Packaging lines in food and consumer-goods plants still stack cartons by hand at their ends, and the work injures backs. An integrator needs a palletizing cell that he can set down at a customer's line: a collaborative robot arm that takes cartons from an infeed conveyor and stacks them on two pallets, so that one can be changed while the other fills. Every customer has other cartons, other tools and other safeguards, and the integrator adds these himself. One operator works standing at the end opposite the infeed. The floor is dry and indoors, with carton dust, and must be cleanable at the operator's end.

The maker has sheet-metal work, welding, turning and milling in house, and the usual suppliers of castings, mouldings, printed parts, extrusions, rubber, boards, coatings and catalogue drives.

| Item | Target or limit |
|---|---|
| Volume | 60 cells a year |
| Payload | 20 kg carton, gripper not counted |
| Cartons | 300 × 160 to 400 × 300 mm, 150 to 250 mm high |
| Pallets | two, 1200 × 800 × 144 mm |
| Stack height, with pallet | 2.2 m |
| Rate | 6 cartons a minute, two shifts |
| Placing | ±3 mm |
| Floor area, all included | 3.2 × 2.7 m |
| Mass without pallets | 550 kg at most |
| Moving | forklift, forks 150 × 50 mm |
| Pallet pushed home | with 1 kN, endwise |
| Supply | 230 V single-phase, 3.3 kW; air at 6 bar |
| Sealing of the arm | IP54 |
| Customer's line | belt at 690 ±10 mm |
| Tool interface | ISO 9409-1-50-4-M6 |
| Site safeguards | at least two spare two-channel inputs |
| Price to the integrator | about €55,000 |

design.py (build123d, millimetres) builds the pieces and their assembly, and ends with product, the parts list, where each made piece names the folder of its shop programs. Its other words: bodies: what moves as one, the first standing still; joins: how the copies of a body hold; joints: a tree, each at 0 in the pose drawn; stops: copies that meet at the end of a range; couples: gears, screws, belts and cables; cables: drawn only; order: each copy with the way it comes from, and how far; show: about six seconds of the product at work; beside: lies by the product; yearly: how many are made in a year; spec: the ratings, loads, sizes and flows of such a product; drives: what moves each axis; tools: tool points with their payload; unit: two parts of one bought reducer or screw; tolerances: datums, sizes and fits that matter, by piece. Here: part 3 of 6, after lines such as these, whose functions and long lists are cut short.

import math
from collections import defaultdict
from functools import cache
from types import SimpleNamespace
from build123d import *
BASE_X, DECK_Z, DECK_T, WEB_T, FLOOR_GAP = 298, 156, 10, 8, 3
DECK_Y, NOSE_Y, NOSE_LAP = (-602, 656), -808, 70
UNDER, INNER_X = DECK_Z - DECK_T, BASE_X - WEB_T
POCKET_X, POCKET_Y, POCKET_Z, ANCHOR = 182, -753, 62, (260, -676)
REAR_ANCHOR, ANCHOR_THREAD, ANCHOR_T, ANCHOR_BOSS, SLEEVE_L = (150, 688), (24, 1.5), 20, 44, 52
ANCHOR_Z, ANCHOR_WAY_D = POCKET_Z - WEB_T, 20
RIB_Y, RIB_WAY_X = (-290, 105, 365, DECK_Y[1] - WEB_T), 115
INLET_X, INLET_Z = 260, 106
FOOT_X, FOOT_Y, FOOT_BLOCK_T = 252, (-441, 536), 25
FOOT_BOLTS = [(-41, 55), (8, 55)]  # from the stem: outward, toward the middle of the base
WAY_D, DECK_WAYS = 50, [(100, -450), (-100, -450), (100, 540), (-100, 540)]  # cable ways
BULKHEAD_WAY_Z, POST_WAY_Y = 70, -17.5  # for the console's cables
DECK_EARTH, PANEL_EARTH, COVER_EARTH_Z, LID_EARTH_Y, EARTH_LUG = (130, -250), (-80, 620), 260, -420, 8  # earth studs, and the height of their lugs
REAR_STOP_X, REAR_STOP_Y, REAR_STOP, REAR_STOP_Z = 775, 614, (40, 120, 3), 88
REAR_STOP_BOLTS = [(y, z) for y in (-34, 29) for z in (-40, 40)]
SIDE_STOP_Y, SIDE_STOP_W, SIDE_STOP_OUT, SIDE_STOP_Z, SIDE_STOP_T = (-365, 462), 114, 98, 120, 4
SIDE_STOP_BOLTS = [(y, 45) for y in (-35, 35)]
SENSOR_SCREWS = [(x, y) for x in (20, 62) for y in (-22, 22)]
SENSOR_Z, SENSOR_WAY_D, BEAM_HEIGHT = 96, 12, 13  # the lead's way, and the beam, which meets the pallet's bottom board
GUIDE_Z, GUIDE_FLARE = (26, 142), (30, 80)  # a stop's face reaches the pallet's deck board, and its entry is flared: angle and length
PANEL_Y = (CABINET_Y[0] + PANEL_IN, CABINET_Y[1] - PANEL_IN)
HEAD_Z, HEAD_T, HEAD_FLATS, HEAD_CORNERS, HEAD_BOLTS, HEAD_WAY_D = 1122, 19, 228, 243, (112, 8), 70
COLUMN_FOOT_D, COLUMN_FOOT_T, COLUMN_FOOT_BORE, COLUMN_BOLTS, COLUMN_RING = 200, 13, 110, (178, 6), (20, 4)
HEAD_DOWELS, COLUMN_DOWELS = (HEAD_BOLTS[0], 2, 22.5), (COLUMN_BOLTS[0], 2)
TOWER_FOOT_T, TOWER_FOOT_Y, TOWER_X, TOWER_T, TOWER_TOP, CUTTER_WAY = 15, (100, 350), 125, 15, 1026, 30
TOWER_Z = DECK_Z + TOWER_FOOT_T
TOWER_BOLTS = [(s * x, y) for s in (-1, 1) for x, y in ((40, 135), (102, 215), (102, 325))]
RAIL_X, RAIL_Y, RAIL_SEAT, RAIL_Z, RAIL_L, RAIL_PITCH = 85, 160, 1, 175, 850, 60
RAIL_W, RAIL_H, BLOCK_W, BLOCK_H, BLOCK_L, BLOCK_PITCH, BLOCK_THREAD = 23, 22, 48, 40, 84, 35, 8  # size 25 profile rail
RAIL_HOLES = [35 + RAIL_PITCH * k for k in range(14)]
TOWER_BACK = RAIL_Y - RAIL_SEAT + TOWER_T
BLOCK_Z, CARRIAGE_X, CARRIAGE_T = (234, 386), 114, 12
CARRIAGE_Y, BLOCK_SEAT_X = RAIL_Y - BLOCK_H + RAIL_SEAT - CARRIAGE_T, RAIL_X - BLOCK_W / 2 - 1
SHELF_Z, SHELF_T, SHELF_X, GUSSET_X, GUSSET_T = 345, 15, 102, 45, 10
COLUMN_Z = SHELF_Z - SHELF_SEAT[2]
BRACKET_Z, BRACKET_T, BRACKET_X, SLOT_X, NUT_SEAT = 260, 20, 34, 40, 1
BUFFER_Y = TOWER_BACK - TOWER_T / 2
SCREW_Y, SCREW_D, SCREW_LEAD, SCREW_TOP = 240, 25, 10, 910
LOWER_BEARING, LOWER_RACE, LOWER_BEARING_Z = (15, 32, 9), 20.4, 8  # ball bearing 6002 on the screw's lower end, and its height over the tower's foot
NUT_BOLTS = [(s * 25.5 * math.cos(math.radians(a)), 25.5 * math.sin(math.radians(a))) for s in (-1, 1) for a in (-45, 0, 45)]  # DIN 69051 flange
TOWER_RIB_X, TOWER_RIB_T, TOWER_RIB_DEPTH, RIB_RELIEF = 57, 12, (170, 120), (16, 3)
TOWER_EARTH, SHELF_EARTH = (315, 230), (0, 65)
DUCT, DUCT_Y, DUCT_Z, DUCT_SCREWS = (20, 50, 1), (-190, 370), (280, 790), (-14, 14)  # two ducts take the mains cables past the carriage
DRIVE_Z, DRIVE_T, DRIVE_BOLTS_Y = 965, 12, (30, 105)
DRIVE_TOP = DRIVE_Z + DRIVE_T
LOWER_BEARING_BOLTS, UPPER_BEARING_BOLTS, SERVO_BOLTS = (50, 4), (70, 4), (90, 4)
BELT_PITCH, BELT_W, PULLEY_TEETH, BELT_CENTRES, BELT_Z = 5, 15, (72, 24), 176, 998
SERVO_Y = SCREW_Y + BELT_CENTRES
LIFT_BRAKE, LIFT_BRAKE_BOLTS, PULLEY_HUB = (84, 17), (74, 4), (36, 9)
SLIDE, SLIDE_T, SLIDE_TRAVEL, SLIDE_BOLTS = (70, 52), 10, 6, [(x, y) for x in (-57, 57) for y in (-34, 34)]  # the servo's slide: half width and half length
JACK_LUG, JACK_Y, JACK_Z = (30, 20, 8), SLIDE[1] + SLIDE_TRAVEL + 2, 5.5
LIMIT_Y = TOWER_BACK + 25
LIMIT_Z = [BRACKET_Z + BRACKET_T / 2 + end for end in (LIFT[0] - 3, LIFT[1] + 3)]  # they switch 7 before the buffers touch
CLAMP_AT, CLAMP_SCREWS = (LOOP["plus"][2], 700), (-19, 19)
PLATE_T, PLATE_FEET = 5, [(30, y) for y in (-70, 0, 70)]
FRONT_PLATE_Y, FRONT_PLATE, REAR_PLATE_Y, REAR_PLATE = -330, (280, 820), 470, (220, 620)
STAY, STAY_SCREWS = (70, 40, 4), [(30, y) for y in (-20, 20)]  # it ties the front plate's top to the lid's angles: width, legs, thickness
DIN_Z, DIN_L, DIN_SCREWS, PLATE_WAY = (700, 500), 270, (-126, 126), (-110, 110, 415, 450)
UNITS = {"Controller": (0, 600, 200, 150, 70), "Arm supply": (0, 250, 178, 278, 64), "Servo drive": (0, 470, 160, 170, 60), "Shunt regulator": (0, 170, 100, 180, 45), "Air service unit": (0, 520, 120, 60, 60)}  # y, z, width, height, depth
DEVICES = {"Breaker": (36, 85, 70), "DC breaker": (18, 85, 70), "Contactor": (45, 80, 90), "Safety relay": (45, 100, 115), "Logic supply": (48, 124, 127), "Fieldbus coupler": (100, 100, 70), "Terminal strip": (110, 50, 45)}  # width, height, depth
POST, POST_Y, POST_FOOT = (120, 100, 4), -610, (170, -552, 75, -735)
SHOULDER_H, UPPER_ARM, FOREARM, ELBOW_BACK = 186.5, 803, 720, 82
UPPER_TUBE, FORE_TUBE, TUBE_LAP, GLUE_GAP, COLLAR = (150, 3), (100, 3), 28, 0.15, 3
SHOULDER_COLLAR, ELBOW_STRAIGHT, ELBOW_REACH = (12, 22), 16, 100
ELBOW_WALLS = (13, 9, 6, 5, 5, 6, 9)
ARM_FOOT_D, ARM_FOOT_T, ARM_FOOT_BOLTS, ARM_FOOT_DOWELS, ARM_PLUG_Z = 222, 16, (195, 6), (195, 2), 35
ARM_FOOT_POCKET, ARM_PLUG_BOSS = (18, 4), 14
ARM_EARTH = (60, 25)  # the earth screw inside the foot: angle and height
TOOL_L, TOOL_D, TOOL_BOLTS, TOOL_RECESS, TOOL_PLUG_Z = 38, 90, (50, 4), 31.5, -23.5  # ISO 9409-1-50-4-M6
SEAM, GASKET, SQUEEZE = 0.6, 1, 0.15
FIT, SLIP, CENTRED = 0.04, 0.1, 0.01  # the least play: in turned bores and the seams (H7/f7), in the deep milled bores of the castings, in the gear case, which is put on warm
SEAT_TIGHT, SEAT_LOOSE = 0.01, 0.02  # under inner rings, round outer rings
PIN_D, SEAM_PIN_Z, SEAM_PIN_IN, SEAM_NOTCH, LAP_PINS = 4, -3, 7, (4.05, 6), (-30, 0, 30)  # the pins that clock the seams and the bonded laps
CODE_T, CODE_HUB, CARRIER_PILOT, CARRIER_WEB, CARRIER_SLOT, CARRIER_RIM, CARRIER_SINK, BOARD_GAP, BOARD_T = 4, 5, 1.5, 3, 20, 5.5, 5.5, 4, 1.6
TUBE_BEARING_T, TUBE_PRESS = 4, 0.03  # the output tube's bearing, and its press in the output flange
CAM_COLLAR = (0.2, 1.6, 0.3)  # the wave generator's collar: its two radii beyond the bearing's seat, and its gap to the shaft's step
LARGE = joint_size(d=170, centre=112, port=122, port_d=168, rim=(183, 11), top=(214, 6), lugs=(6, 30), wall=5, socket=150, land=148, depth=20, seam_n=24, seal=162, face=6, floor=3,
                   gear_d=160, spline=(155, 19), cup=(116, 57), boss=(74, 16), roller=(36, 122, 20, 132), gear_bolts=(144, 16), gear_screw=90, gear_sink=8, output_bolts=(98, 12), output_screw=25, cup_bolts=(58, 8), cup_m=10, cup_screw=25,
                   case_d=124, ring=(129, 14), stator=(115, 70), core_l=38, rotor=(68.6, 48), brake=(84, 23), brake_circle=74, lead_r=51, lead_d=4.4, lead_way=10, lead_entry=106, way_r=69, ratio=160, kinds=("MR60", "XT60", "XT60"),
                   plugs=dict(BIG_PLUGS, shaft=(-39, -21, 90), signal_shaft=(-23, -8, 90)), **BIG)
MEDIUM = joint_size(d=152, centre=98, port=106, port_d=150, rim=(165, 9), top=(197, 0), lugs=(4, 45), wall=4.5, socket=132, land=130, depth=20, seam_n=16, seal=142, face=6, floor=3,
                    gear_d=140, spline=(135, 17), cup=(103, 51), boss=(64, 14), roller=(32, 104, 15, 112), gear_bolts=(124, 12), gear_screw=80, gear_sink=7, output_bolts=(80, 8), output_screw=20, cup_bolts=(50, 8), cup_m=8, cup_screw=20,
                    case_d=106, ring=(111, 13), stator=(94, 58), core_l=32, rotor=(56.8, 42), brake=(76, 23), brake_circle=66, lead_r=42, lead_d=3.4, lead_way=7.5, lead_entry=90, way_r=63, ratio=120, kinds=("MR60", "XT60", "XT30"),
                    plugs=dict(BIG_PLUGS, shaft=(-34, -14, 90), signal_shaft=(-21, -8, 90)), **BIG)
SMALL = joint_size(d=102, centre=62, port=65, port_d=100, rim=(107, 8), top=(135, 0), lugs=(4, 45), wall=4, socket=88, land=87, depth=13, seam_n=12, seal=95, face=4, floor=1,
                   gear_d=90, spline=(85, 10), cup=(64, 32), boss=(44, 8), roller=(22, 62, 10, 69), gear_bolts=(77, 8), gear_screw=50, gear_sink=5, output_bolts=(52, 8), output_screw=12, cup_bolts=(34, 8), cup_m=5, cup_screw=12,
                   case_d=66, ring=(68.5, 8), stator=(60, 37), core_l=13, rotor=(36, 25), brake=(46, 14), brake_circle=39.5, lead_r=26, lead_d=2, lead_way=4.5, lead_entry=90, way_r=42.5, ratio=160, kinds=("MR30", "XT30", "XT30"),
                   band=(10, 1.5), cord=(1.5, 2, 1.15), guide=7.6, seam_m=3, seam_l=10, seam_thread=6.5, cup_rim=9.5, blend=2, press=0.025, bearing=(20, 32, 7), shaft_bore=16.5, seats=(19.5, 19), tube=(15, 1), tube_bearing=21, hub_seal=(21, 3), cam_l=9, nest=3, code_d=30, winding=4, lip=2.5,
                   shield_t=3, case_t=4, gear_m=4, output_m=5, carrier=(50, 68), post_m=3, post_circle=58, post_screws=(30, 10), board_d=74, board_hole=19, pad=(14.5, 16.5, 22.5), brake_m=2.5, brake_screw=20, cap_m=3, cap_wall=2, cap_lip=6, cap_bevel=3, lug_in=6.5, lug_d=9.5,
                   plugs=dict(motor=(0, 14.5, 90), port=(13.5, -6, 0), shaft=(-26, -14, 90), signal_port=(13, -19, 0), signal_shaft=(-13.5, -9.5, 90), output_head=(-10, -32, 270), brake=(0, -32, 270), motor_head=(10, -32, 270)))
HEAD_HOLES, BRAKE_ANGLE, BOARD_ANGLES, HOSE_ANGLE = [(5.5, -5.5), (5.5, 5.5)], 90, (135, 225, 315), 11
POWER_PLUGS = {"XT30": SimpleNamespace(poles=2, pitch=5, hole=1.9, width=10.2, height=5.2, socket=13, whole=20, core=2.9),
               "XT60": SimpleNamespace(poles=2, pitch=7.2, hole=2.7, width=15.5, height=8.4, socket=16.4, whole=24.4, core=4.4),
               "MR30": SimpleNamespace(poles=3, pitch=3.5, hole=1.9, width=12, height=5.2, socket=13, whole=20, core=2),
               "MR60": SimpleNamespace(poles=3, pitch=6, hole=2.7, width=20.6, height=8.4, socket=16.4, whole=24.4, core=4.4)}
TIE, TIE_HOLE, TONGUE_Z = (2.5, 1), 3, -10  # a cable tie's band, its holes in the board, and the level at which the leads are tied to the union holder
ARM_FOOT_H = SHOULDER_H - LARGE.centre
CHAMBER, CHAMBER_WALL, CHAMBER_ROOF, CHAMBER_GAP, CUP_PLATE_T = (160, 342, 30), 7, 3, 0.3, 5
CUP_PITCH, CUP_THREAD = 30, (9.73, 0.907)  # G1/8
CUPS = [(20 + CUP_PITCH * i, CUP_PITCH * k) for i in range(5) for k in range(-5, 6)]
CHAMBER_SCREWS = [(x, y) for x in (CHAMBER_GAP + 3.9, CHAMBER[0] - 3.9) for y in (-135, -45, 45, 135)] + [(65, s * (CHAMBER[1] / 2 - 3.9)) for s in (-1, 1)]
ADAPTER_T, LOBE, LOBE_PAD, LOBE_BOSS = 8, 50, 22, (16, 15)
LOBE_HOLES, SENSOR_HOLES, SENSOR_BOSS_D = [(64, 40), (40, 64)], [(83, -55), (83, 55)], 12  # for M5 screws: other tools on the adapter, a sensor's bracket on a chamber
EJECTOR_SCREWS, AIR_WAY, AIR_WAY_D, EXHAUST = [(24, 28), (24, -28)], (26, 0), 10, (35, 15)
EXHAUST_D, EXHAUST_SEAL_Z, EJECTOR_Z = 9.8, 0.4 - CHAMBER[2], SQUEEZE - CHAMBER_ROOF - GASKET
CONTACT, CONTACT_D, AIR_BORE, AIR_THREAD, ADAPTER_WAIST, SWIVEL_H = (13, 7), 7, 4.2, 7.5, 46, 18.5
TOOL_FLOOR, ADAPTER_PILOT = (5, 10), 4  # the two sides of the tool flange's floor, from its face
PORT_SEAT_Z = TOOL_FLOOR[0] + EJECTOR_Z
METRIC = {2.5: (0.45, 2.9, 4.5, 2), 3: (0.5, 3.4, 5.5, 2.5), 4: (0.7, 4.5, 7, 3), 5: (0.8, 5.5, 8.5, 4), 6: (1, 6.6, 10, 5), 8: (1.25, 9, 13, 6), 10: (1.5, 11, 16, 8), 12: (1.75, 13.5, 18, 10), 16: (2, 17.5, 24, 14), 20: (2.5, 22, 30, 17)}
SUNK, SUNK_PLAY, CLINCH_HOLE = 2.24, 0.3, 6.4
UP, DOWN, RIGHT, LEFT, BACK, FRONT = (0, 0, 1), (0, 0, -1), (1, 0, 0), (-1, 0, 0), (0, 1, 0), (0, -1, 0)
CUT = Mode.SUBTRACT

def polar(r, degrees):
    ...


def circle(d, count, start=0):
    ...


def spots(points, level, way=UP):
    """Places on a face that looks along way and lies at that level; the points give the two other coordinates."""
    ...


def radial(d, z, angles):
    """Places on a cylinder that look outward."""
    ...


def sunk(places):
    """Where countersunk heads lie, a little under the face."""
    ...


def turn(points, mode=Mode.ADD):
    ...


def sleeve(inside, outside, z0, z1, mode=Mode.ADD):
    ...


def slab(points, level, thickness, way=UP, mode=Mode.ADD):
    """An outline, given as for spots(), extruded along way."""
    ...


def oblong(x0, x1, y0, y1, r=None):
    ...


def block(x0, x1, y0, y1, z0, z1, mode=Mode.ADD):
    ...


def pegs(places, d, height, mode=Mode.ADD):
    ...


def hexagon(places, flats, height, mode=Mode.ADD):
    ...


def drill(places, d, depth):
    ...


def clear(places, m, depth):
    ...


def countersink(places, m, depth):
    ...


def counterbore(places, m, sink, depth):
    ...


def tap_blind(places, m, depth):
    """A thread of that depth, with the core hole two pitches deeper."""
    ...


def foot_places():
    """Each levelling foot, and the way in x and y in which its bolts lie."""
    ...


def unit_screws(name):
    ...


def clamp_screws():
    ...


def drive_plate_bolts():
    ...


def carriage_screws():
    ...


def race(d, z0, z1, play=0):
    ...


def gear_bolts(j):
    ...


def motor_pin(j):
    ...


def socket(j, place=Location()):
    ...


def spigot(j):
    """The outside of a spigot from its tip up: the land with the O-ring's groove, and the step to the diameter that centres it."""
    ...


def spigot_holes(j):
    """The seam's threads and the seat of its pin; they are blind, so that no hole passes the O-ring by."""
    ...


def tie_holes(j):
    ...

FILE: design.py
def make_gear_case(j):
    """One bore, cut in one chucking with the output bearing's seat, centres circular spline, front shield and motor case."""
    r, seat, bore, end = (j.gear_d - SLIP) / 2, j.roller[3] / 2, j.spline[0] / 2, j.ring_z - 0.5
    with BuildPart() as case:
        turn([(seat, j.cup_z, 0.4), (r, j.cup_z, 0.5), (r, end, 0.6), (bore, end, 0.6), (bore, j.teeth_z), (seat, j.teeth_z)])
        clear(spots(gear_bolts(j), j.cup_z, DOWN), j.gear_m, j.teeth_z - j.cup_z)
    return case.part


def make_circular_spline(j):
    r, bore = (j.spline[0] - CENTRED) / 2, j.cup[0] / 2 + 0.1
    with BuildPart() as spline:
        turn([(bore, j.teeth_z), (r, j.teeth_z, 0.5), (r, j.gear_z, 0.5), (bore, j.gear_z)])
        clear(spots(gear_bolts(j), j.teeth_z, DOWN), j.gear_m, j.spline[1])
    return spline.part


def make_flexspline(j):
    """The cup, with the tapped boss that sits in a recess of the output bearing."""
    r, boss, bore, z = j.cup[0] / 2, (j.boss[0] - CENTRED) / 2, j.roller[0] / 2, j.cup_z
    with BuildPart() as cup:
        turn([(bore, z - 1), (boss, z - 1, 0.3), (boss, z + 2), (r, z + 2, 0.5), (r, j.gear_z - 1), (r - 1, j.gear_z - 1), (r - 1, z + 3), (boss, z + 3), (boss, z + j.boss[1]), (bore, z + j.boss[1])])
        drill(spots(circle(*j.cup_bolts), z - 1, DOWN), j.cup_m, j.boss[1] + 1)
    return cup.part


def make_wave_generator(j):
    """Its hub is pressed home against the front bearing's inner ring, so that this bearing takes the reducer's thrust both ways."""
    r, bore, seat, (z0, z1) = j.cup[0] / 2 - 1.05, j.seats[0] / 2, j.hub_seal[0] / 2, j.cam_z
    front, step = z0 - 0.5 - j.hub_seal[1], z1 - CAM_COLLAR[2]
    inside, outside = (j.bearing[0] / 2 + by for by in CAM_COLLAR[:2])
    with BuildPart() as cam:
        turn([(seat, front, 0.3), (seat + 3, front), (seat + 3, j.teeth_z), (r, j.teeth_z), (r, j.gear_z - 1), (0.78 * r, j.gear_z - 1), (0.78 * r, z1),
              (outside, z1), (outside, j.bearing_z), (inside, j.bearing_z), (inside, step), (bore, step, 0.4), (bore, z0 - 0.5), (seat, z0 - 0.5)])
    return cam.part


def shaft_seats(j):
    """The ground diameters of the rotor shaft, with their ends: wave generator, two bearings, brake hub."""
    cam, bearing = j.seats[0] + j.press, j.bearing[0] + SEAT_TIGHT
    return [(cam, *j.cam_z), (bearing, j.cam_z[1], j.bearing_z + j.bearing[2]), (bearing, j.wall_z, j.hub_z), (cam, j.hub_z, j.code_z)]


def make_rotor_shaft(j):
    (cam, z0, z1), (bearing, _, z2), (_, z3, z4), (_, _, z5) = shaft_seats(j)
    shoulder, seat, code, end = j.bearing[0] / 2 + 1.5, (j.rotor[1] - 0.05) / 2, (j.seats[1] - 0.05) / 2, j.roof_z
    with BuildPart() as shaft:
        turn([(j.shaft_bore / 2, z0), (cam / 2, z0, 0.4), (cam / 2, z1), (bearing / 2, z1), (bearing / 2, z2), (shoulder, z2), (shoulder, z2 + 1.5), (j.rotor[1] / 2 + 1.5, z2 + 1.5), (j.rotor[1] / 2 + 1.5, j.rotor_z),
              (seat, j.rotor_z), (seat, j.core_z[1] + 2, 0.5), (shoulder, j.core_z[1] + 2), (shoulder, z3), (bearing / 2, z3), (bearing / 2, z4), (cam / 2, z4), (cam / 2, z5), (code, z5), (code, end, 0.3), (j.shaft_bore / 2, end)])
    return shaft.part


def make_front_shield(j):
    r, seat, front, end = (j.spline[0] - CENTRED) / 2, (j.bearing[1] + SEAT_LOOSE) / 2, j.bearing_z - 2, j.bearing_z + j.bearing[2]
    with BuildPart() as shield:
        turn([(seat - 2, front), (seat + 3, front, 0.5), (seat + 3, j.gear_z), (r, j.gear_z, 0.5), (r, j.case_z, 0.5), (seat + 2, j.case_z), (seat + 2, end), (seat, end, 0.4), (seat, j.bearing_z), (seat - 2, j.bearing_z)])
        clear(spots(gear_bolts(j), j.gear_z, DOWN), j.gear_m, j.shield_t)
    return shield.part


def make_motor_case(j):
    r, bore, seat, lip, pilot = (j.spline[0] - CENTRED) / 2, j.stator[0] / 2, (j.bearing[1] + SEAT_LOOSE) / 2, j.brake_z - j.lip, (j.carrier[0] - FIT) / 2
    with BuildPart() as case:
        turn([(bore, j.case_z, 0.5), (r, j.case_z, 0.5), (r, j.ring_z, 0.5), (j.case_d / 2, j.ring_z), (j.case_d / 2, j.carrier_z, 0.5), (pilot, j.carrier_z), (pilot, j.brake_z, 0.4), (seat - 2.5, j.brake_z), (seat - 2.5, lip), (seat, lip), (seat, j.wall_z, 0.5),
              (bore - 1, j.wall_z), (bore - 1, j.core_z[1]), (bore, j.core_z[1])])
        clear(spots(gear_bolts(j), j.case_z, DOWN), j.gear_m, j.case_t)
        drill(spots([motor_pin(j)], j.case_z, DOWN), PIN_D, j.case_t)
        drill(spots(circle(j.brake_circle, 3, BRAKE_ANGLE), j.brake_z), j.brake_m, j.brake_z - j.wall_z)
        tap_blind(spots(circle(j.post_circle, 2), j.carrier_z), j.post_m, j.post_m + 3)
        drill(spots([(0, j.lead_r)], j.brake_z), j.lead_way, j.brake_z - j.wall_z)
    return case.part


def make_stator(j):
    (z0, z1), r, bore = j.core_z, (j.stator[0] - 0.05) / 2, j.stator[1] / 2
    with BuildPart() as stator:
        turn([(bore, z0), (bore + 1, z0), (bore + 1, z0 - j.winding + 1, 1), (r - 2, z0 - j.winding + 1, 1), (r - 2, z0), (r, z0), (r, z1), (r - 2, z1), (r - 2, z1 + j.winding, 1), (bore + 1, z1 + j.winding, 1), (bore + 1, z1), (bore, z1)])
    return stator.part


def make_rotor(j):
    with BuildPart() as rotor:
        sleeve(j.rotor[1], j.rotor[0], j.rotor_z, j.core_z[1] + 1)
    return rotor.part


def make_outer_ring(j):
    bore, outside, width = j.bearing
    with BuildPart() as ring:
        turn([*race(bore + 3.8, 0, width, 0.03), (outside / 2, width, 0.3), (outside / 2, 0, 0.3)])
    return ring.part


def make_wave_spring(j):
    with BuildPart() as spring:  # 2.5 high when free; drawn as the ring that it fills
        sleeve(j.bearing[1] - 5, j.bearing[1] - 0.4, 0, 1)
    return spring.part


def make_brake(j):
    """Magnet, armature and counter plate of a spring-applied brake."""
    (d, height), r = j.brake, j.bearing[0] / 2 + 3
    z, disc = j.hub_z + height * 0.2, j.brake_circle / 2 - j.brake_m / 2 - 1
    with BuildPart() as brake:
        turn([(r, j.brake_z), (d / 2, j.brake_z), (d / 2, j.brake_z + height, 0.5), (r, j.brake_z + height), (r, z + 2.15), (disc, z + 2.15), (disc, z - 0.15), (r, z - 0.15)])
        clear(spots(circle(j.brake_circle, 3, BRAKE_ANGLE), j.brake_z + height), j.brake_m, height)
    return brake.part


def make_brake_disc(j):
    height, r = j.brake[1], j.bearing[0] / 2 + 2.5
    z, disc = j.hub_z + height * 0.2, j.brake_circle / 2 - j.brake_m / 2 - 1.5
    with BuildPart() as rotor:
        turn([(j.seats[0] / 2, j.hub_z), (r, j.hub_z), (r, z), (disc, z), (disc, z + 2), (r, z + 2), (r, j.brake_z + height), (j.seats[0] / 2, j.brake_z + height)])
    return rotor.part


def make_motor_code_ring(j):
    with BuildPart() as ring:
        sleeve(j.seats[1], j.code_d, 0, CODE_T)
    return ring.part


def code_ring_screw(j):
    return radial(j.tube[0] + 10, CODE_T + CODE_HUB / 2, [270])


def make_output_code_ring(j):
    """It is set flush with the tube's end, and comes off again when the joint is opened."""
    with BuildPart() as ring:
        sleeve(j.tube[0], j.code_d, 0, CODE_T)
        sleeve(j.tube[0], j.tube[0] + 10, CODE_T, CODE_T + CODE_HUB)
        drill(code_ring_screw(j), 3, 6)
    return ring.part


def head_place(j, level):
    return Pos(0, -j.code_d / 2 - 0.5, level) * Rot(0, 0, -90)


def head_screws(j):
    return [(y, -j.code_d / 2 - 0.5 - x) for x, y in HEAD_HOLES]


def make_read_head(tapped):
    with BuildPart() as head:
        slab(oblong(0, 9.5, -9, 9, 1), 0, CODE_T)
        drill(spots(HEAD_HOLES, CODE_T), 2.5 if tapped else METRIC[2.5][1], CODE_T)
    return head.part


def board_screws(j):
    return [polar(j.post_circle / 2, a) for a in BOARD_ANGLES]


def make_encoder_carrier(j):
    """A cup over the brake, from its seat on the motor case. It holds the output tube's bearing and both read heads, level with their rings, and leads the drive board's heat into the case."""
    roof, web, reader, back = (z - j.carrier_z for z in (j.roof_z, j.web_z, j.reader_z, j.back_z))
    bore, r, ring, seat, half = j.carrier[0] / 2, j.carrier[1] / 2, j.code_d / 2 + 1, (j.tube_bearing + SEAT_LOOSE) / 2, CARRIER_SLOT / 2
    with BuildPart() as carrier:
        turn([(bore, 0, 0.4), (r, 0, 0.5), (r, back, 0.5), (ring, back), (ring, web + CARRIER_WEB), (seat, web + CARRIER_WEB, 0.3), (seat, web), (ring, web), (ring, roof), (bore, roof)])
        block(-half, half, -r, r, 0, roof, CUT)
        block(-half, half, -r, 0, reader, back, CUT)
        clear(spots(head_screws(j), reader), 2.5, reader - roof)
        counterbore(spots(circle(j.post_circle, 2), back), j.post_m, CARRIER_SINK, back)
        tap_blind(spots(board_screws(j), back), j.post_m, j.post_screws[1] - BOARD_GAP)
    return carrier.part


def tube_race(j):
    return (j.tube[0] + j.tube_bearing) / 2 - 0.8


def make_tube_bearing(j):
    """The outer ring of a flanged thin-section ball bearing; its flange lies on the carrier's web."""
    r = j.tube_bearing / 2
    with BuildPart() as ring:
        turn([*race(tube_race(j), 0, TUBE_BEARING_T, 0.03), (r + 1, TUBE_BEARING_T), (r + 1, CARRIER_WEB), (r, CARRIER_WEB), (r, 0, 0.2)])
    return ring.part


def make_spacer(bore, d, length):
    with BuildPart() as spacer:
        sleeve(bore, d, 0, length)
    return spacer.part


def make_heat_pad(j):
    with BuildPart() as pad:  # 4.5 thick when free, and soft: the bridge's transistors sink into it; drawn as it sits
        block(-j.pad[0], j.pad[0], *j.pad[1:], 0, BOARD_GAP + 0.2)
    return pad.part


def plug_place(j, name):
    """On the board's upper face, in the board's frame, with x out of the mouth."""
    x, y, angle = j.plugs[name]
    return Pos(x, y, BOARD_T) * Rot(0, 0, angle)


def power_plugs(j):
    return dict(zip(("motor", "port", "shaft"), j.kinds))


def poles(kind):
    plug = POWER_PLUGS[kind]
    return [(k - (plug.poles - 1) / 2) * plug.pitch for k in range(plug.poles)]


def plug_pins(j, name):
    return [tuple(point(plug_place(j, name), (0, y, 0))[:2]) for y in poles(power_plugs(j)[name])]


def make_power_plug(kind):
    plug = POWER_PLUGS[kind]
    half, key = plug.width / 2, plug.height / 3
    with BuildPart() as pair:  # the board's socket and the lead's plug are drawn as one
        for x0, x1, inset in ((-1.5, plug.socket, 0), (plug.socket, plug.whole, 0.3)):
            a, low, high = half - inset, inset, plug.height - inset
            slab([(-a, low), (a - key, low), (a, low + key), (a, high - key), (a - key, high), (-a, high)], x0, x1 - x0, RIGHT)
        pegs(spots([(0, y) for y in poles(kind)], 0, DOWN), plug.hole - 0.2, BOARD_T + 1)
    return pair.part


def make_drive_board(j):
    with BuildPart() as board:
        sleeve(j.board_hole, j.board_d, 0, BOARD_T)
        drill(spots(board_screws(j), BOARD_T), {3: 3.2, 4: 4.3}[j.post_m], BOARD_T)
        for name, kind in power_plugs(j).items():
            drill(spots(plug_pins(j, name), BOARD_T), POWER_PLUGS[kind].hole, BOARD_T)
        drill(spots(tie_holes(j), BOARD_T), TIE_HOLE, BOARD_T)
    return board.part


# ================================================================ Foot, links and tool flange
def arm_earth(d):
    return radial(d, ARM_EARTH[1] - ARM_FOOT_H, [ARM_EARTH[0]])

def make_arm_foot():
    """From the mouth of its socket. Its underside is left bare."""
    j, low, (width, deep) = LARGE, -ARM_FOOT_H, ARM_FOOT_POCKET
    top = low + ARM_FOOT_T
    with BuildPart() as foot:
        turn([(j.ledge / 2, low, 0.5), (ARM_FOOT_D / 2, low, 0.5), (ARM_FOOT_D / 2, top, 4), (j.port_d / 2, top, 4), (j.port_d / 2, 0), (j.ledge / 2, 0)])
        socket(j)
        with BuildSketch(Plane.XY.offset(top)):
            with PolarLocations(ARM_FOOT_BOLTS[0] / 2 + width / 2, ARM_FOOT_BOLTS[1]):
                SlotCenterToCenter(width, width)
        extrude(amount=-deep, mode=CUT)
        clear(spots(circle(*ARM_FOOT_BOLTS), top), 10, ARM_FOOT_T)
        drill(spots(circle(*ARM_FOOT_BOLTS, 30), top), 6.1, ARM_FOOT_T)
        drill(spots([(0, low + ARM_PLUG_Z)], -j.port_d / 2, FRONT), 20, 16)
        drill(arm_earth(j.port_d), 5, 16)
    return foot.part


def lap_pins(d, z, angle):
    """Three flush pins through a bonded lap, on the side that looks that way. Their holes are reamed through tube and fitting together, while a jig sets the link's twist; they hold if the glue should fail."""
    return radial(d, z, [angle + a for a in LAP_PINS])


def make_link_tube(size, length, angle):
    with BuildPart() as tube:
        sleeve(size[0] - 2 * size[1], size[0], 0, length)
        for z in (TUBE_LAP / 2, length - TUBE_LAP / 2):
            drill(lap_pins(size[0], z, angle), PIN_D, size[1] + 1)
    return tube.part


def make_tube_fitting(j, tube, collar, angle):
    """A spigot for a joint's port at z < 0, a collar, and a lap that is bonded into the link's tube."""
    lap, bore, end = tube[0] / 2 - tube[1] - GLUE_GAP, j.socket / 2 - j.cup_rim, collar[-1] + TUBE_LAP
    rim = [(j.port_d / 2, 0.2), (j.port_d / 2, collar[0])] + [(tube[0] / 2, z) for z in collar[1:]]
    with BuildPart() as fitting:
        turn([(bore, -j.depth, 0.5), *spigot(j), ((j.socket - FIT) / 2, 0.2), *rim, (lap, collar[-1]), (lap, end, 1), (lap - 4, end), (lap - 4, collar[-1] + 3), (bore, 0)])
        spigot_holes(j)
        drill(lap_pins(2 * lap, end - TUBE_LAP / 2, angle), PIN_D, 5)
    return fitting.part


def elbow_body(walls=(0,) * 7, straight=0, lap=0):
    """The bend from the elbow joint's seam to the forearm, lofted through circles, with straight ends."""
    big, small, rings = MEDIUM.port_d / 2, FORE_TUBE[0] / 2, []
    for k, wall in enumerate(walls):
        c, s = polar(1, 15 * k)
        inner = Vector(0, -ELBOW_REACH + (ELBOW_REACH - big) * c, -ELBOW_STRAIGHT - (ELBOW_BACK - small - ELBOW_STRAIGHT) * s)
        outer = Vector(0, -ELBOW_REACH + (ELBOW_REACH + big) * c, -ELBOW_STRAIGHT - (ELBOW_BACK + small - ELBOW_STRAIGHT) * s)
        across = Plane((inner + outer) / 2, x_dir=outer - inner, z_dir=(outer - inner).cross(Vector(RIGHT)))
        rings.append(Wire([Edge.make_circle((outer - inner).length / 2 - wall, across, a, a + 90) for a in (0, 90, 180, 270)]))
    with BuildPart() as body:
        add(Solid.make_loft(rings))
        sleeve(0, 2 * (big - walls[0]), -ELBOW_STRAIGHT, straight)
        if lap:
            pegs(spots([(0, -ELBOW_BACK)], -ELBOW_REACH, FRONT), 2 * (small - walls[-1]), lap)
    return body.part


def elbow_pins(d):
    return [facing((0, -ELBOW_REACH, -ELBOW_BACK), FRONT, RIGHT) * p for p in lap_pins(d, TUBE_LAP / 2, 0)]


@cache
def make_elbow():
    lap = FORE_TUBE[0] - 2 * FORE_TUBE[1] - 2 * GLUE_GAP
    with BuildPart() as elbow:
        add(elbow_body())
        pegs(spots([(0, -ELBOW_BACK)], -ELBOW_REACH, FRONT), lap, TUBE_LAP)
        chamfer(elbow.faces().sort_by(Axis.Y)[0].edges(), 1)
        add(elbow_body(ELBOW_WALLS, 5, TUBE_LAP + 5), mode=CUT)
        socket(MEDIUM)
        drill(elbow_pins(lap), PIN_D, 7)
    return elbow.part


def tool_contacts():
    """In the tool flange's frame."""
    return both_zones((CONTACT[1], -CONTACT[0]))


def make_tool_flange():
    """The arm's hose and signal lead end in its floor: air and contacts meet the adapter as that is screwed on."""
    j, r, (recess, floor) = SMALL, TOOL_RECESS / 2, (z - TOOL_L for z in TOOL_FLOOR)
    with BuildPart() as flange:
        turn([(35, 0), (j.port_d / 2, 0), (j.port_d / 2, -14), (TOOL_D / 2, -17), (TOOL_D / 2, 5 - TOOL_L, 1), (31.5, 5 - TOOL_L), (31.5, -TOOL_L, 0.5), (r, -TOOL_L, 0.5), (r, recess), (0, recess), (0, floor), (35, floor)])
        drill(spots([(0, 0)], floor), 5, TOOL_FLOOR[1])
        drill(spots(tool_contacts(), floor), CONTACT_D, TOOL_FLOOR[1])
        socket(j)
        drill(spots(circle(*TOOL_BOLTS, 45), -TOOL_L, DOWN), 6, 10)
        drill(spots([(TOOL_BOLTS[0] / 2, 0)], -TOOL_L, DOWN), 6, 10)
        drill(spots([(0, TOOL_PLUG_Z)], -TOOL_D / 2, LEFT), 8, 11)
    return flange.part


def make_tool_plug():
    with BuildPart() as plug:
        turn([(0, -11), (4, -11), (4, 0), (6, 0), (6, 5, 1), (0, 5)])
    return plug.part


# ================================================================ Gripper
def adapter_outline():
    a, b = LOBE - LOBE_PAD, LOBE + LOBE_PAD
    lobe = [(ADAPTER_WAIST, 14, 8), (b, a, 6), (b, b, 8), (a, b, 6), (14, ADAPTER_WAIST, 8)]
    return [(x * c - y * s, x * s + y * c, r) for c, s in ((1, 0), (0, 1), (-1, 0), (0, -1)) for x, y, r in lobe]


def both_zones(at):
    return [at, (-at[0], -at[1])]


def air_plugs():
    return [p for s in (-1, 1) for p in spots([(0, -ADAPTER_T / 2)], s * ADAPTER_WAIST, (s, 0, 0))]


def make_adapter():
    """The four-lobed plate, from the face that meets the tool flange. Air and contacts pass through it and end flush, so that it connects to the flange, and a chamber to it, as they are screwed on."""
    with BuildPart() as adapter:
        slab(adapter_outline(), 0, ADAPTER_T, DOWN)
        turn([(0, 0), ((TOOL_RECESS - FIT) / 2, 0), ((TOOL_RECESS - FIT) / 2, ADAPTER_PILOT, 0.5), (0, ADAPTER_PILOT)])
        drill(air_plugs(), AIR_BORE, ADAPTER_WAIST)
        drill(air_plugs(), 5, AIR_THREAD)
        drill(spots([(0, 0)], ADAPTER_PILOT), AIR_WAY_D, ADAPTER_PILOT - PORT_SEAT_Z)
        drill(spots([(0, 0)], PORT_SEAT_Z), 4, PORT_SEAT_Z + ADAPTER_T / 2)
        drill(spots(both_zones(AIR_WAY), -ADAPTER_T, DOWN), 3, ADAPTER_T / 2)
        drill(spots(both_zones(CONTACT), ADAPTER_PILOT), CONTACT_D, ADAPTER_T + ADAPTER_PILOT)
        countersink(spots(circle(*TOOL_BOLTS, 45), -ADAPTER_T, DOWN), 6, ADAPTER_T)
        drill(spots([(0, TOOL_BOLTS[0] / 2)], 0), 6.1, ADAPTER_T)
        countersink(spots([(a * LOBE, b * LOBE) for a in (-1, 1) for b in (-1, 1)], 0), 6, ADAPTER_T)
        clear(spots([(a * x, b * y) for a in (-1, 1) for b in (-1, 1) for x, y in LOBE_HOLES], 0), 5, ADAPTER_T)
    return adapter.part


def chamber_outline(inset=0, r=2):
    return oblong(CHAMBER_GAP + inset, CHAMBER[0] - inset, inset - CHAMBER[1] / 2, CHAMBER[1] / 2 - inset, r)


def make_chamber():
    height = CHAMBER[2]
    with BuildPart() as chamber:
        slab(chamber_outline(), 0, height, DOWN)
        slab(chamber_outline(CHAMBER_WALL, 10), -CHAMBER_ROOF, height, DOWN, CUT)
        pegs(spots([(LOBE, -LOBE), (LOBE, LOBE)], 0, DOWN), *LOBE_BOSS)
        tap_blind(spots([(LOBE, -LOBE), (LOBE, LOBE)], 0), 6, 10)
        pegs(spots(SENSOR_HOLES, 0, DOWN), SENSOR_BOSS_D, LOBE_BOSS[1])
        tap_blind(spots(SENSOR_HOLES, 0), 5, 8)
        tap_blind(spots(CHAMBER_SCREWS, -height, DOWN), 3, 8)
        drill(spots([AIR_WAY], 0), AIR_WAY_D, CHAMBER_ROOF)
        drill(spots([CONTACT], 0), CONTACT_D, CHAMBER_ROOF)
        countersink(spots(EJECTOR_SCREWS, 0), 3, CHAMBER_ROOF)
    return chamber.part


def make_chamber_gasket():
    with BuildPart() as gasket:
        slab(chamber_outline(), 0, GASKET, DOWN)
        slab(chamber_outline(CHAMBER_WALL + 1.5, 10), 0, GASKET, DOWN, CUT)
        clear(spots(CHAMBER_SCREWS, 0), 3, GASKET)
    return gasket.part


def make_cup_plate():
    with BuildPart() as plate:
        slab(chamber_outline(), 0, CUP_PLATE_T)
        drill(spots(CUPS, CUP_PLATE_T), CUP_THREAD[0], CUP_PLATE_T)
        drill(spots([EXHAUST], CUP_PLATE_T), 10.2, CUP_PLATE_T)
        clear(spots(CHAMBER_SCREWS, 0, DOWN), 3, CUP_PLATE_T)
    return plate.part


def ejector_outline():
    return oblong(CHAMBER_WALL + 0.8, 41, -38, 38, 3)


def make_ejector_gasket():
    with BuildPart() as gasket:
        slab(ejector_outline(), 0, GASKET, DOWN)
        drill(spots([AIR_WAY], 0), AIR_WAY_D, GASKET)
        drill(spots([CONTACT], 0), CONTACT_D, GASKET)
        clear(spots(EJECTOR_SCREWS, 0), 3, GASKET)
    return gasket.part


def make_air_swivel():
    """A straight rotary push-in fitting, from the foot of its M5 stud's shoulder."""
    with BuildPart() as swivel:  # the turning port is drawn as one with the body
        turn([(1.25, -4), (2.5, -4, 0.4), (2.5, 0), (5.5, 0), (5.5, SWIVEL_H, 0.5), (3, SWIVEL_H), (3, SWIVEL_H - 12), (1.25, SWIVEL_H - 12)])
        hexagon(spots([(0, 0)], 0), 12, 6)
        sleeve(0, 2.5, 0, 6, CUT)
    return swivel.part


def make_tool_contact():
    """Four spring contacts in a press-in body, from the tool flange's face."""
    (recess, floor), r = TOOL_FLOOR, CONTACT_D / 2
    with BuildPart() as contact:
        turn([(0, 0), (r - 0.25, 0, 0.4), (r - 0.25, recess), (r + 0.02, recess + 0.4), (r + 0.02, floor), (r + 1, floor), (r + 1, floor + 2), (0, floor + 2)])
    return contact.part


def make_contact_socket():
    with BuildPart() as contact:
        turn([(0, 0), (CONTACT_D / 2 + 0.02, 0), (CONTACT_D / 2 + 0.02, ADAPTER_T, 0.4), (0, ADAPTER_T)])
    return contact.part


def make_ejector():
    """A multi-stage ejector with its valves and vacuum switch; it takes air and, by four spring contacts, supply and bus from above, and blows out through the cup plate."""
    with BuildPart() as ejector:
        slab(ejector_outline(), EJECTOR_Z, 20, DOWN)
        pegs(spots([EXHAUST], -CHAMBER_ROOF - 20, DOWN), EXHAUST_D, 15)
        pegs(spots([EXHAUST], EXHAUST_SEAL_Z), 16, 8)
        drill(spots([EXHAUST], -CHAMBER_ROOF - 35, DOWN), 7, 25)
        drill(spots(EJECTOR_SCREWS, EJECTOR_Z), 3, 9)
        drill(spots([AIR_WAY], EJECTOR_Z), 4, 8)
        pegs(spots([CONTACT], EJECTOR_Z), CONTACT_D - 0.5, -EJECTOR_Z)
    return ejector.part


def make_port_seal():
    with BuildPart() as seal:  # 4.5 long when free
        sleeve(4, AIR_WAY_D - 1, EJECTOR_Z - 0.3, 0.3)
    return seal.part


def make_exhaust_seal():
    with BuildPart() as seal:
        sleeve(EXHAUST_D, 16, -1.5, 0)
    return seal.part


def make_cup():
    """A bellows cup on a G1/8 nipple with a sealing washer and a check valve."""
    r = CUP_THREAD[0] / 2
    with BuildPart() as cup:
        turn([(1.5, 5), (r, 5), (r, 0), (7, 0), (7, -9), (11.5, -13), (7.5, -17.5), (12, -22), (8, -26.5), (12.5, -33), (11.5, -33), (6, -26.5), (6, -10), (1.5, -10)])
    return cup.part


# ================================================================ Standard parts
# The screws of arm, gripper and lift carry a pre-applied patch that locks and seals the thread
def make_screw(kind, m, length):
    _, _, head, key = METRIC[m]
    small_key = {3: 2, 4: 2.5, 5: 3, 6: 4, 8: 5, 10: 6}.get(m)
    tip = [(0, -length), (m / 2, -length, min(0.12 * m, 0.6))]
    with BuildPart() as screw:
        if kind == "ISO4762":
            turn([*tip, (m / 2, 0), (head / 2, 0), (head / 2, m, m / 10), (0, m)])
            hexagon(spots([(0, 0)], 0.45 * m), key, m, CUT)
        elif kind == "ISO10642":
            turn([*tip, (m / 2, -0.62 * m), (SUNK * m / 2, 0), (0, 0)])
            hexagon(spots([(0, 0)], -0.44 * m), small_key, m, CUT)
        else:
            r = {3: 2.85, 4: 3.8, 5: 4.75, 6: 5.25, 8: 7, 10: 8.75}[m]
            turn([*tip, (m / 2, 0), (r, 0), (r, 0.08 * m), (0.88 * r, 0.25 * m), (0.42 * r, 0.55 * m), (0, 0.55 * m)])
            hexagon(spots([(0, 0)], 0.18 * m), small_key, m, CUT)
    return screw.part


def make_set_screw(m, length):
    with BuildPart() as screw:
        turn([(0, -length), (m / 2, -length, 0.5), (m / 2, 0), (0, 0)])
        hexagon(spots([(0, 0)], -2), m / 2, 2, CUT)
    return screw.part


def make_thin_nut(m):
    with BuildPart() as nut:
        hexagon(spots([(0, 0)], 0), max(1.5 * m, m + 5), m / 2)
        sleeve(0, m, 0, m / 2, CUT)
    return nut.part


def make_clinch_nut():
    with BuildPart() as nut:
        turn([(2.5, -0.9), (CLINCH_HOLE / 2, -0.9), (CLINCH_HOLE / 2, 0), (4.35, 0), (4.35, 2), (2.5, 2)])
    return nut.part


def make_washer(m):
    bore, d, t = {6: (6.4, 12, 1.6), 12: (13, 24, 2.5)}[m]
    with BuildPart() as washer:
        sleeve(bore, d, 0, t)
    return washer.part


def make_dowel(d, length):
    with BuildPart() as pin:
        turn([(0, 0), (d / 2, 0, d / 10), (d / 2, length, d / 10), (0, length)])
    return pin.part


# ================================================================ Where each copy lies, what it moves with, and the order in which it goes in
places, bodies, joins, screw_sizes, studs = defaultdict(list), defaultdict(list, frame=[]), [], {}, {}
SCREW_NAMES = {"ISO4762": "Cap screw", "ISO10642": "Countersunk screw", "ISO7380": "Button screw"}
CAP, FLAT, BUTTON = SCREW_NAMES
TURNED = Rot(0, 0, 180)


def heading(frame, way):
    return [round(v, 6) for v in (frame * Pos(way)).position - frame.position]


def point(frame, at=(0, 0, 0)):
    return [round(v, 3) for v in (frame * Pos(at)).position]


def facing(at, z, x):
    return Location(Plane(at, x_dir=x, z_dir=z))


class Stage:
    """A run of assembly steps, given in one frame, for pieces of one body."""

    def __init__(self, body="frame", frame=Location(), steps=None):
        self.body, self.frame, self.steps = body, frame, [] if steps is None else steps

    def within(self, frame=Location(), body=None):
        return Stage(body or self.body, self.frame * frame, self.steps)

    def aside(self, frame=Location(), body=None):
        return Stage(body or self.body, self.frame * frame)

    def copy(self, piece, at=Location(), body=None, **joined):
        places[piece].append(self.frame * at)
        name = f"{piece}-{len(places[piece])}"
        bodies[body or self.body].append(name)
        joins.extend([name, other, how] for how, others in joined.items() for other in ([others] if isinstance(others, str) else others))
        return name

    def step(self, names, way, travel=60, then=None):
        if isinstance(way, str):
            move = {"in_place": way}
        elif then:
            move = {"path": [heading(self.frame, Vector(way) * travel), heading(self.frame, then)]}
        else:
            move = {"from": heading(self.frame, way), "travel": travel}
        self.steps.append({"put": names, **(move if self.steps else {})})
        return names

    def put(self, piece, at=Location(), way=UP, travel=60, **joined):
        return self.step([self.copy(piece, at, **joined)], way, travel)[0]

    def several(self, piece, where, travel=30, then=None, **joined):
        """Copies that each come in along their own z; those that come the same way go in one step."""
        by_way, names = defaultdict(list), []
        for at in where:
            names.append(self.copy(piece, at, **joined))
            by_way[tuple(v + 0 for v in heading(at, UP))].append(names[-1])
        for way, some in by_way.items():
            self.step(some, way, travel, then)
        return names

    def screws(self, kind, m, length, where, then=None):
        name = f"{SCREW_NAMES[kind]} M{m}x{length}"
        screw_sizes[name] = (kind, m, length)
        return self.several(name, sunk(where) if kind == FLAT else where, length + (30 if then else 2), then)

    def earth_stud(self, name, at, way, sheet):
        studs[name] = self.frame * at
        self.put("Earth stud", at, way, weld=sheet)

    def group(self, name, stage, way=UP, travel=60, then=None):
        first = not self.steps
        self.steps.append({"group": name, "steps": stage.steps})
        if first:
            self.steps.append({"put": ["@" + name]})
        else:
            self.step(["@" + name], way, travel, then)


cell = Stage()

# ---- The base is welded upside down; then it gets its feet, inlets and pallet stops.
# Four M12 floor anchors, set on site through the hollow levelling screws, keep it from sliding or rocking in an emergency stop; it stands without them, and they aren't drawn
base = cell.aside()
deck = base.put("Deck", Pos(0, 0, DECK_Z))
nose = base.put("Nose plate", Pos(0, POST_Y, UNDER), DOWN, weld=deck)
skirts = [base.put("Skirt", Pos(x, 0, 0), DOWN, weld=[deck, nose]) for x in (-BASE_X, INNER_X)]
bulkhead = base.put("Bulkhead", Pos(0, DECK_Y[0], 0), DOWN, 160, weld=[deck, *skirts])
for rib_y in RIB_Y:
    rear_rib = base.put("Cross rib", Pos(0, rib_y, 0), DOWN, 160, weld=[deck, *skirts])
for side, skirt in zip((-1, 1), skirts):
    pocket_side = base.put("Pocket side", Pos(min(side * POCKET_X, side * (POCKET_X - WEB_T)), POCKET_Y, POCKET_Z - WEB_T), DOWN, 160, weld=[nose, bulkhead])
    base.put("Pocket end", Pos(min(side * INNER_X, side * (POCKET_X - WEB_T)), POCKET_Y - WEB_T, POCKET_Z - WEB_T), DOWN, 160, weld=[nose, skirt])
    pocket = base.aside(Pos(side * ANCHOR[0], ANCHOR[1], ANCHOR_Z))
    pocket.put("Anchor boss", way=DOWN, weld=pocket.put("Pocket floor", Pos(0, 0, WEB_T / 2) * Rot(0, 90 - 90 * side, 0), weld=[pocket_side, skirt, bulkhead]))
    base.group(f"pocket floor {side}", pocket, DOWN, 80)
for side in (-1, 1):
    base.put("Anchor lug", Pos(side * REAR_ANCHOR[0], REAR_ANCHOR[1], ANCHOR_Z), BACK, weld=rear_rib)
base.put("Nose front", Pos(0, NOSE_Y, 0), FRONT, weld=[nose, *skirts])
for foot_x, foot_y, out, inward in foot_places():
    base.put("Foot block", facing((foot_x, foot_y, UNDER - FOOT_BLOCK_T / 2), (0, 0, out * inward), (out, 0, 0)), DOWN, 160)
base.earth_stud("deck", Pos(*DECK_EARTH, DECK_Z), UP, deck)
base.several("Deck seal", spots(DECK_WAYS, DECK_Z), press=deck)
for sheet, ways in ((bulkhead, spots([(0, BULKHEAD_WAY_Z)], DECK_Y[0], FRONT)), (nose, spots([(0, POST_Y + POST_WAY_Y)], UNDER))):
    base.several("Grommet", ways, press=sheet)
base.screws(BUTTON, 10, 30, spots([(x + s * a, y + t * b) for x, y, s, t in foot_places() for a, b in FOOT_BOLTS], DECK_Z))
base.step([base.copy("Levelling foot", Pos(x, y, 0)) for x, y, _, _ in foot_places()], DOWN, 180)
base.several("Thin nut M16", spots([(x, y) for x, y, _, _ in foot_places()], DECK_Z))
base.step([base.copy("Anchor sleeve", Pos(side * x, y, 0)) for x, y in (ANCHOR, REAR_ANCHOR) for side in (-1, 1)], DOWN, 70)
cell.group("base", base)
cell.several("Mains inlet", spots([(INLET_X, INLET_Z)], DECK_Y[0], FRONT), 15)
cell.several("Air inlet", spots([(-INLET_X, INLET_Z)], DECK_Y[0], FRONT), 15)
for side in (1, -1):
    outward = Rot(0, 0, 90 - 90 * side)
    rear_stop = cell.aside(Pos(side * BASE_X, REAR_STOP_Y, REAR_STOP_Z))
    stop_plate = rear_stop.put("Rear stop plate", Pos(side * WEB_T / 2, 0, 0))
    stop_tube = rear_stop.put("Rear stop", outward * Pos(WEB_T, 0, 0), (side, 0, 0), weld=stop_plate)
    rear_stop.put("Rear stop plug", facing((side * (REAR_STOP_X - BASE_X - 2), 0, 0), (side, 0, 0), BACK), (side, 0, 0), press=stop_tube)
    cell.group(f"rear stop {side}", rear_stop, (side, 0, 0))
    cell.screws(CAP, 8, 16, spots([(REAR_STOP_Y + y, REAR_STOP_Z + z) for y, z in REAR_STOP_BOLTS], side * (BASE_X + WEB_T), (side, 0, 0)))
    for stop_y in SIDE_STOP_Y:
        side_stop = cell.aside(Pos(side * BASE_X, stop_y, 0) * outward)
        bracket = side_stop.put("Side stop")
        side_stop.put("Pallet guide", Pos(SIDE_STOP_OUT, 0, sum(GUIDE_Z) / 2) * Rot(90 - 90 * side, 0, 0), RIGHT, weld=bracket)
        side_stop.several("Sensor grommet", spots([(0, SENSOR_Z)], SIDE_STOP_T, RIGHT), press=bracket)
        side_stop.put("Pallet sensor", way=DOWN, travel=120)
        side_stop.screws(BUTTON, 4, 12, spots(SENSOR_SCREWS, SIDE_STOP_Z))
        cell.group(f"side stop {side} {stop_y}", side_stop, (side, 0, 0))
        cell.within(side_stop.frame).screws(CAP, 8, 12, spots(SIDE_STOP_BOLTS, SIDE_STOP_T, RIGHT))

# ---- Lift
tower = cell.aside()
tower_foot = tower.put("Tower foot", Pos(0, 0, DECK_Z))
tower_plate = tower.put("Tower plate", Pos(0, RAIL_Y - RAIL_SEAT, TOWER_Z), weld=tower_foot)
for side in (-1, 1):
    tower_rib = tower.put("Tower rib", Pos(side * TOWER_RIB_X, TOWER_BACK, TOWER_Z), BACK, weld=[tower_foot, tower_plate])
tower.earth_stud("tower", facing((TOWER_RIB_X + TOWER_RIB_T / 2, *TOWER_EARTH), RIGHT, DOWN), RIGHT, tower_rib)
cell.group("tower", tower)
cell.screws(CAP, 10, 25, spots(TOWER_BOLTS, TOWER_Z))
cell.step([cell.copy("Rail", Pos(x, RAIL_Y, RAIL_Z)) for x in (-RAIL_X, RAIL_X)], FRONT)
cell.screws(CAP, 6, 25, spots([(x, RAIL_Z + z) for x in (-RAIL_X, RAIL_X) for z in RAIL_HOLES], RAIL_Y - RAIL_H + 9, FRONT))
lift, on_screw = cell.within(body="lift"), cell.within(Pos(0, SCREW_Y, 0))
for block_z in BLOCK_Z:
    lift.step([lift.copy("Rail block", Pos(x, RAIL_Y, block_z)) for x in (-RAIL_X, RAIL_X)], UP, RAIL_L)
on_screw.put("Floating bearing unit", Pos(0, 0, TOWER_Z), UP, 820)
on_screw.screws(CAP, 5, 25, spots(circle(*LOWER_BEARING_BOLTS, 45), TOWER_Z + 15))
carriage = lift.aside()
carriage_plate = carriage.put("Carriage plate", Pos(0, CARRIAGE_Y, SHELF_Z))
shelf = carriage.put("Shelf", Pos(0, 0, SHELF_Z), FRONT, weld=carriage_plate)
for side in (-1, 1):
    carriage.put("Shelf gusset", Pos(side * GUSSET_X, CARRIAGE_Y, SHELF_Z - SHELF_T), FRONT, 220, weld=[carriage_plate, shelf])
carriage.put("Nut bracket", Pos(0, SCREW_Y, BRACKET_Z), BACK, weld=carriage_plate)
carriage.earth_stud("carriage", facing((*SHELF_EARTH, SHELF_Z - SHELF_T), DOWN, RIGHT), DOWN, shelf)
buffers = carriage.several("Buffer", spots([(0, BUFFER_Y)], BRACKET_Z, DOWN) + spots([(0, BUFFER_Y)], BRACKET_Z + BRACKET_T))
carriage.put("Shelf seal", Pos(0, 0, SHELF_Z), press=shelf)
cell.group("carriage", carriage, FRONT, 200)
lift.screws(CAP, 6, 18, spots(carriage_screws(), CARRIAGE_Y, FRONT))
# Both bearings are pressed on at the bench, by their inner rings, with the screw's other end on the anvil. The lower one then passes the nut's bore in the bracket and slides into its housing.
bench, lower_seat = on_screw.aside(body="lift screw"), Pos(0, 0, TOWER_Z + LOWER_BEARING_Z)
ball_screw, ball_nut = bench.step([bench.copy("Ball screw", Pos(0, 0, SCREW_TOP)), bench.copy("Ball nut", Pos(0, 0, BRACKET_Z + BRACKET_T - NUT_SEAT), "lift")], UP)
bench.step([bench.copy("Fixed bearing unit", Pos(0, 0, SCREW_TOP), "frame"), bench.copy("Fixed bearing ring", Pos(0, 0, SCREW_TOP), press=ball_screw)], UP, 110)
bench.put("Lock nut", Pos(0, 0, DRIVE_Z))
bench.step([bench.copy("Floating bearing outer ring", lower_seat, "frame"), bench.copy("Floating bearing ring", lower_seat, press=ball_screw)], DOWN, 20)
bench.put("Circlip", lower_seat, DOWN, 10, snap=ball_screw)
cell.group("ball screw", bench, UP, 860)
on_screw.within(body="lift").screws(CAP, 6, 25, spots(NUT_BOLTS, BRACKET_Z + BRACKET_T - NUT_SEAT + 12))
on_servo = cell.within(Pos(0, SERVO_Y, DRIVE_TOP))
drive_head = on_screw.aside()
drive_head.put("Jack lug", Pos(0, BELT_CENTRES + JACK_Y, DRIVE_TOP), weld=drive_head.put("Drive plate", Pos(0, 0, DRIVE_Z)))
on_screw.group("drive plate", drive_head)
on_screw.screws(FLAT, 6, 25, spots(circle(*UPPER_BEARING_BOLTS, 45), DRIVE_TOP))
on_screw.several("Washer M6", spots(drive_plate_bolts(), DRIVE_TOP))
on_screw.screws(CAP, 6, 25, spots(drive_plate_bolts(), DRIVE_TOP + 1.6))
on_screw.step([on_screw.copy("Lift brake", Pos(0, 0, DRIVE_TOP)), on_screw.copy("Lift brake disc", Pos(0, 0, DRIVE_TOP), "lift screw")], UP)
on_screw.screws(FLAT, 4, 25, spots(circle(*LIFT_BRAKE_BOLTS), DRIVE_TOP + LIFT_BRAKE[1]))
on_servo.put("Servo slide")
on_servo.several("Washer M6", spots(SLIDE_BOLTS, SLIDE_T))
on_servo.screws(CAP, 6, 20, spots(SLIDE_BOLTS, SLIDE_T + 1.6))
on_servo.screws(CAP, 6, 30, spots([(0, JACK_Z)], JACK_Y + JACK_LUG[2], BACK))
servo = on_servo.step([on_servo.copy("Lift servo"), on_servo.copy("Lift servo rotor", body="lift rotor")], DOWN)
on_servo.screws(BUTTON, 6, 20, spots(circle(*SERVO_BOLTS, 45), SLIDE_T))
for pulley_y, pulley, turning, key_top, screw_z in ((SCREW_Y, "Screw pulley", "lift screw", 9.4, BELT_W / 2), (SERVO_Y, "Servo pulley", "lift rotor", 11.4, -2 - PULLEY_HUB[1] / 2)):
    shaft = cell.within(Pos(0, pulley_y, BELT_Z), turning)
    shaft.put(pulley)
    shaft.several("Set screw M4x6", spots([(0, screw_z)], key_top + 6, RIGHT), 60)
on_screw.put("Lift belt", Pos(0, 0, BELT_Z), "wound")  # endless: it goes on with the slide forward, and the jack screw then tensions it
cell.several("Limit switch", spots([(LIMIT_Y, z) for z in LIMIT_Z], BRACKET_X + 2, RIGHT))
column = lift.aside()
column_tube = column.put("Column", Pos(0, 0, COLUMN_Z + COLUMN_FOOT_T))
column.put("Column foot", Pos(0, 0, COLUMN_Z), DOWN, weld=column_tube)
column_ring = column.put("Column ring", Pos(0, 0, HEAD_Z - HEAD_T), weld=column_tube)
cell.group("column", column, UP, 4, (0, -220, 0))
lift.several("Dowel 6x24", spots(circle(*COLUMN_DOWELS), COLUMN_Z - 12), press=shelf)
lift.screws(CAP, 8, 25, spots(circle(*COLUMN_BOLTS, 30), COLUMN_Z + COLUMN_FOOT_T))

# ---- Electrical plates
FRONT_BAY, REAR_BAY = Pos(0, FRONT_PLATE_Y, DECK_Z), Pos(0, REAR_PLATE_Y, DECK_Z)
RAIL_ROWS = [("Breaker", "Contactor", "Contactor", "Safety relay", "Logic supply"), ("DC breaker", "Terminal strip", "Fieldbus coupler")]

for bay, plate_name, units in ((FRONT_BAY, "Front mounting plate", {"Controller": -1, "Arm supply": -1}), (REAR_BAY, "Rear mounting plate", {"Servo drive": 1, "Shunt regulator": 1})):
    panel = cell.aside(bay)
    plate = panel.put(plate_name)
    if bay is FRONT_BAY:
        panel.put("Edge strip", way="opened", press=plate)
        panel.put("Cable clamp", Pos(PLATE_T, CLAMP_AT[0] - FRONT_PLATE_Y, CLAMP_AT[1] - DECK_Z), RIGHT)
        panel.screws(BUTTON, 5, 8, spots(clamp_screws(), PLATE_T + 3, RIGHT))
    for unit, side in units.items():
        face = PLATE_T * (side > 0)
        panel.put(unit, Pos(face, *UNITS[unit][:2]) * Rot(0, 0, 90 - 90 * side), (side, 0, 0))
        panel.screws(BUTTON, 5, 8, spots(unit_screws(unit), face + 3 * side, (side, 0, 0)))
    for rail_z, row in zip(DIN_Z, RAIL_ROWS if bay is FRONT_BAY else ()):
        din_rail = panel.put("DIN rail", Pos(PLATE_T, 0, rail_z), RIGHT)
        panel.screws(BUTTON, 5, 6, spots([(y, rail_z) for y in DIN_SCREWS], PLATE_T + 1, RIGHT))
        edge = -122
        for device in row:
            panel.put(device, Pos(PLATE_T, edge + DEVICES[device][0] / 2, rail_z), RIGHT, snap=din_rail)
            edge += DEVICES[device][0] + 5
    cell.group(plate_name, panel, (0.96, 0, 0.28), 320)
    cell.within(bay).screws(CAP, 6, 16, spots(PLATE_FEET, PLATE_T))
cell.within(FRONT_BAY).put("Plate stay", Pos(0, 0, FRONT_PLATE[1]))
cell.within(FRONT_BAY).screws(CAP, 6, 10, spots(STAY_SCREWS, FRONT_PLATE[1] + STAY[2]))
for duct_z in DUCT_Z:
    cell.put("Cable duct", Pos(TOWER_X, 0, duct_z), RIGHT)
    cell.screws(BUTTON, 5, 8, spots([(BUFFER_Y, duct_z + z) for z in DUCT_SCREWS], TOWER_X + DUCT[2], RIGHT))

# ---- Cabinet
ENDS = [Pos(0, PANEL_Y[0], DECK_Z), Pos(0, PANEL_Y[1], DECK_Z) * TURNED]
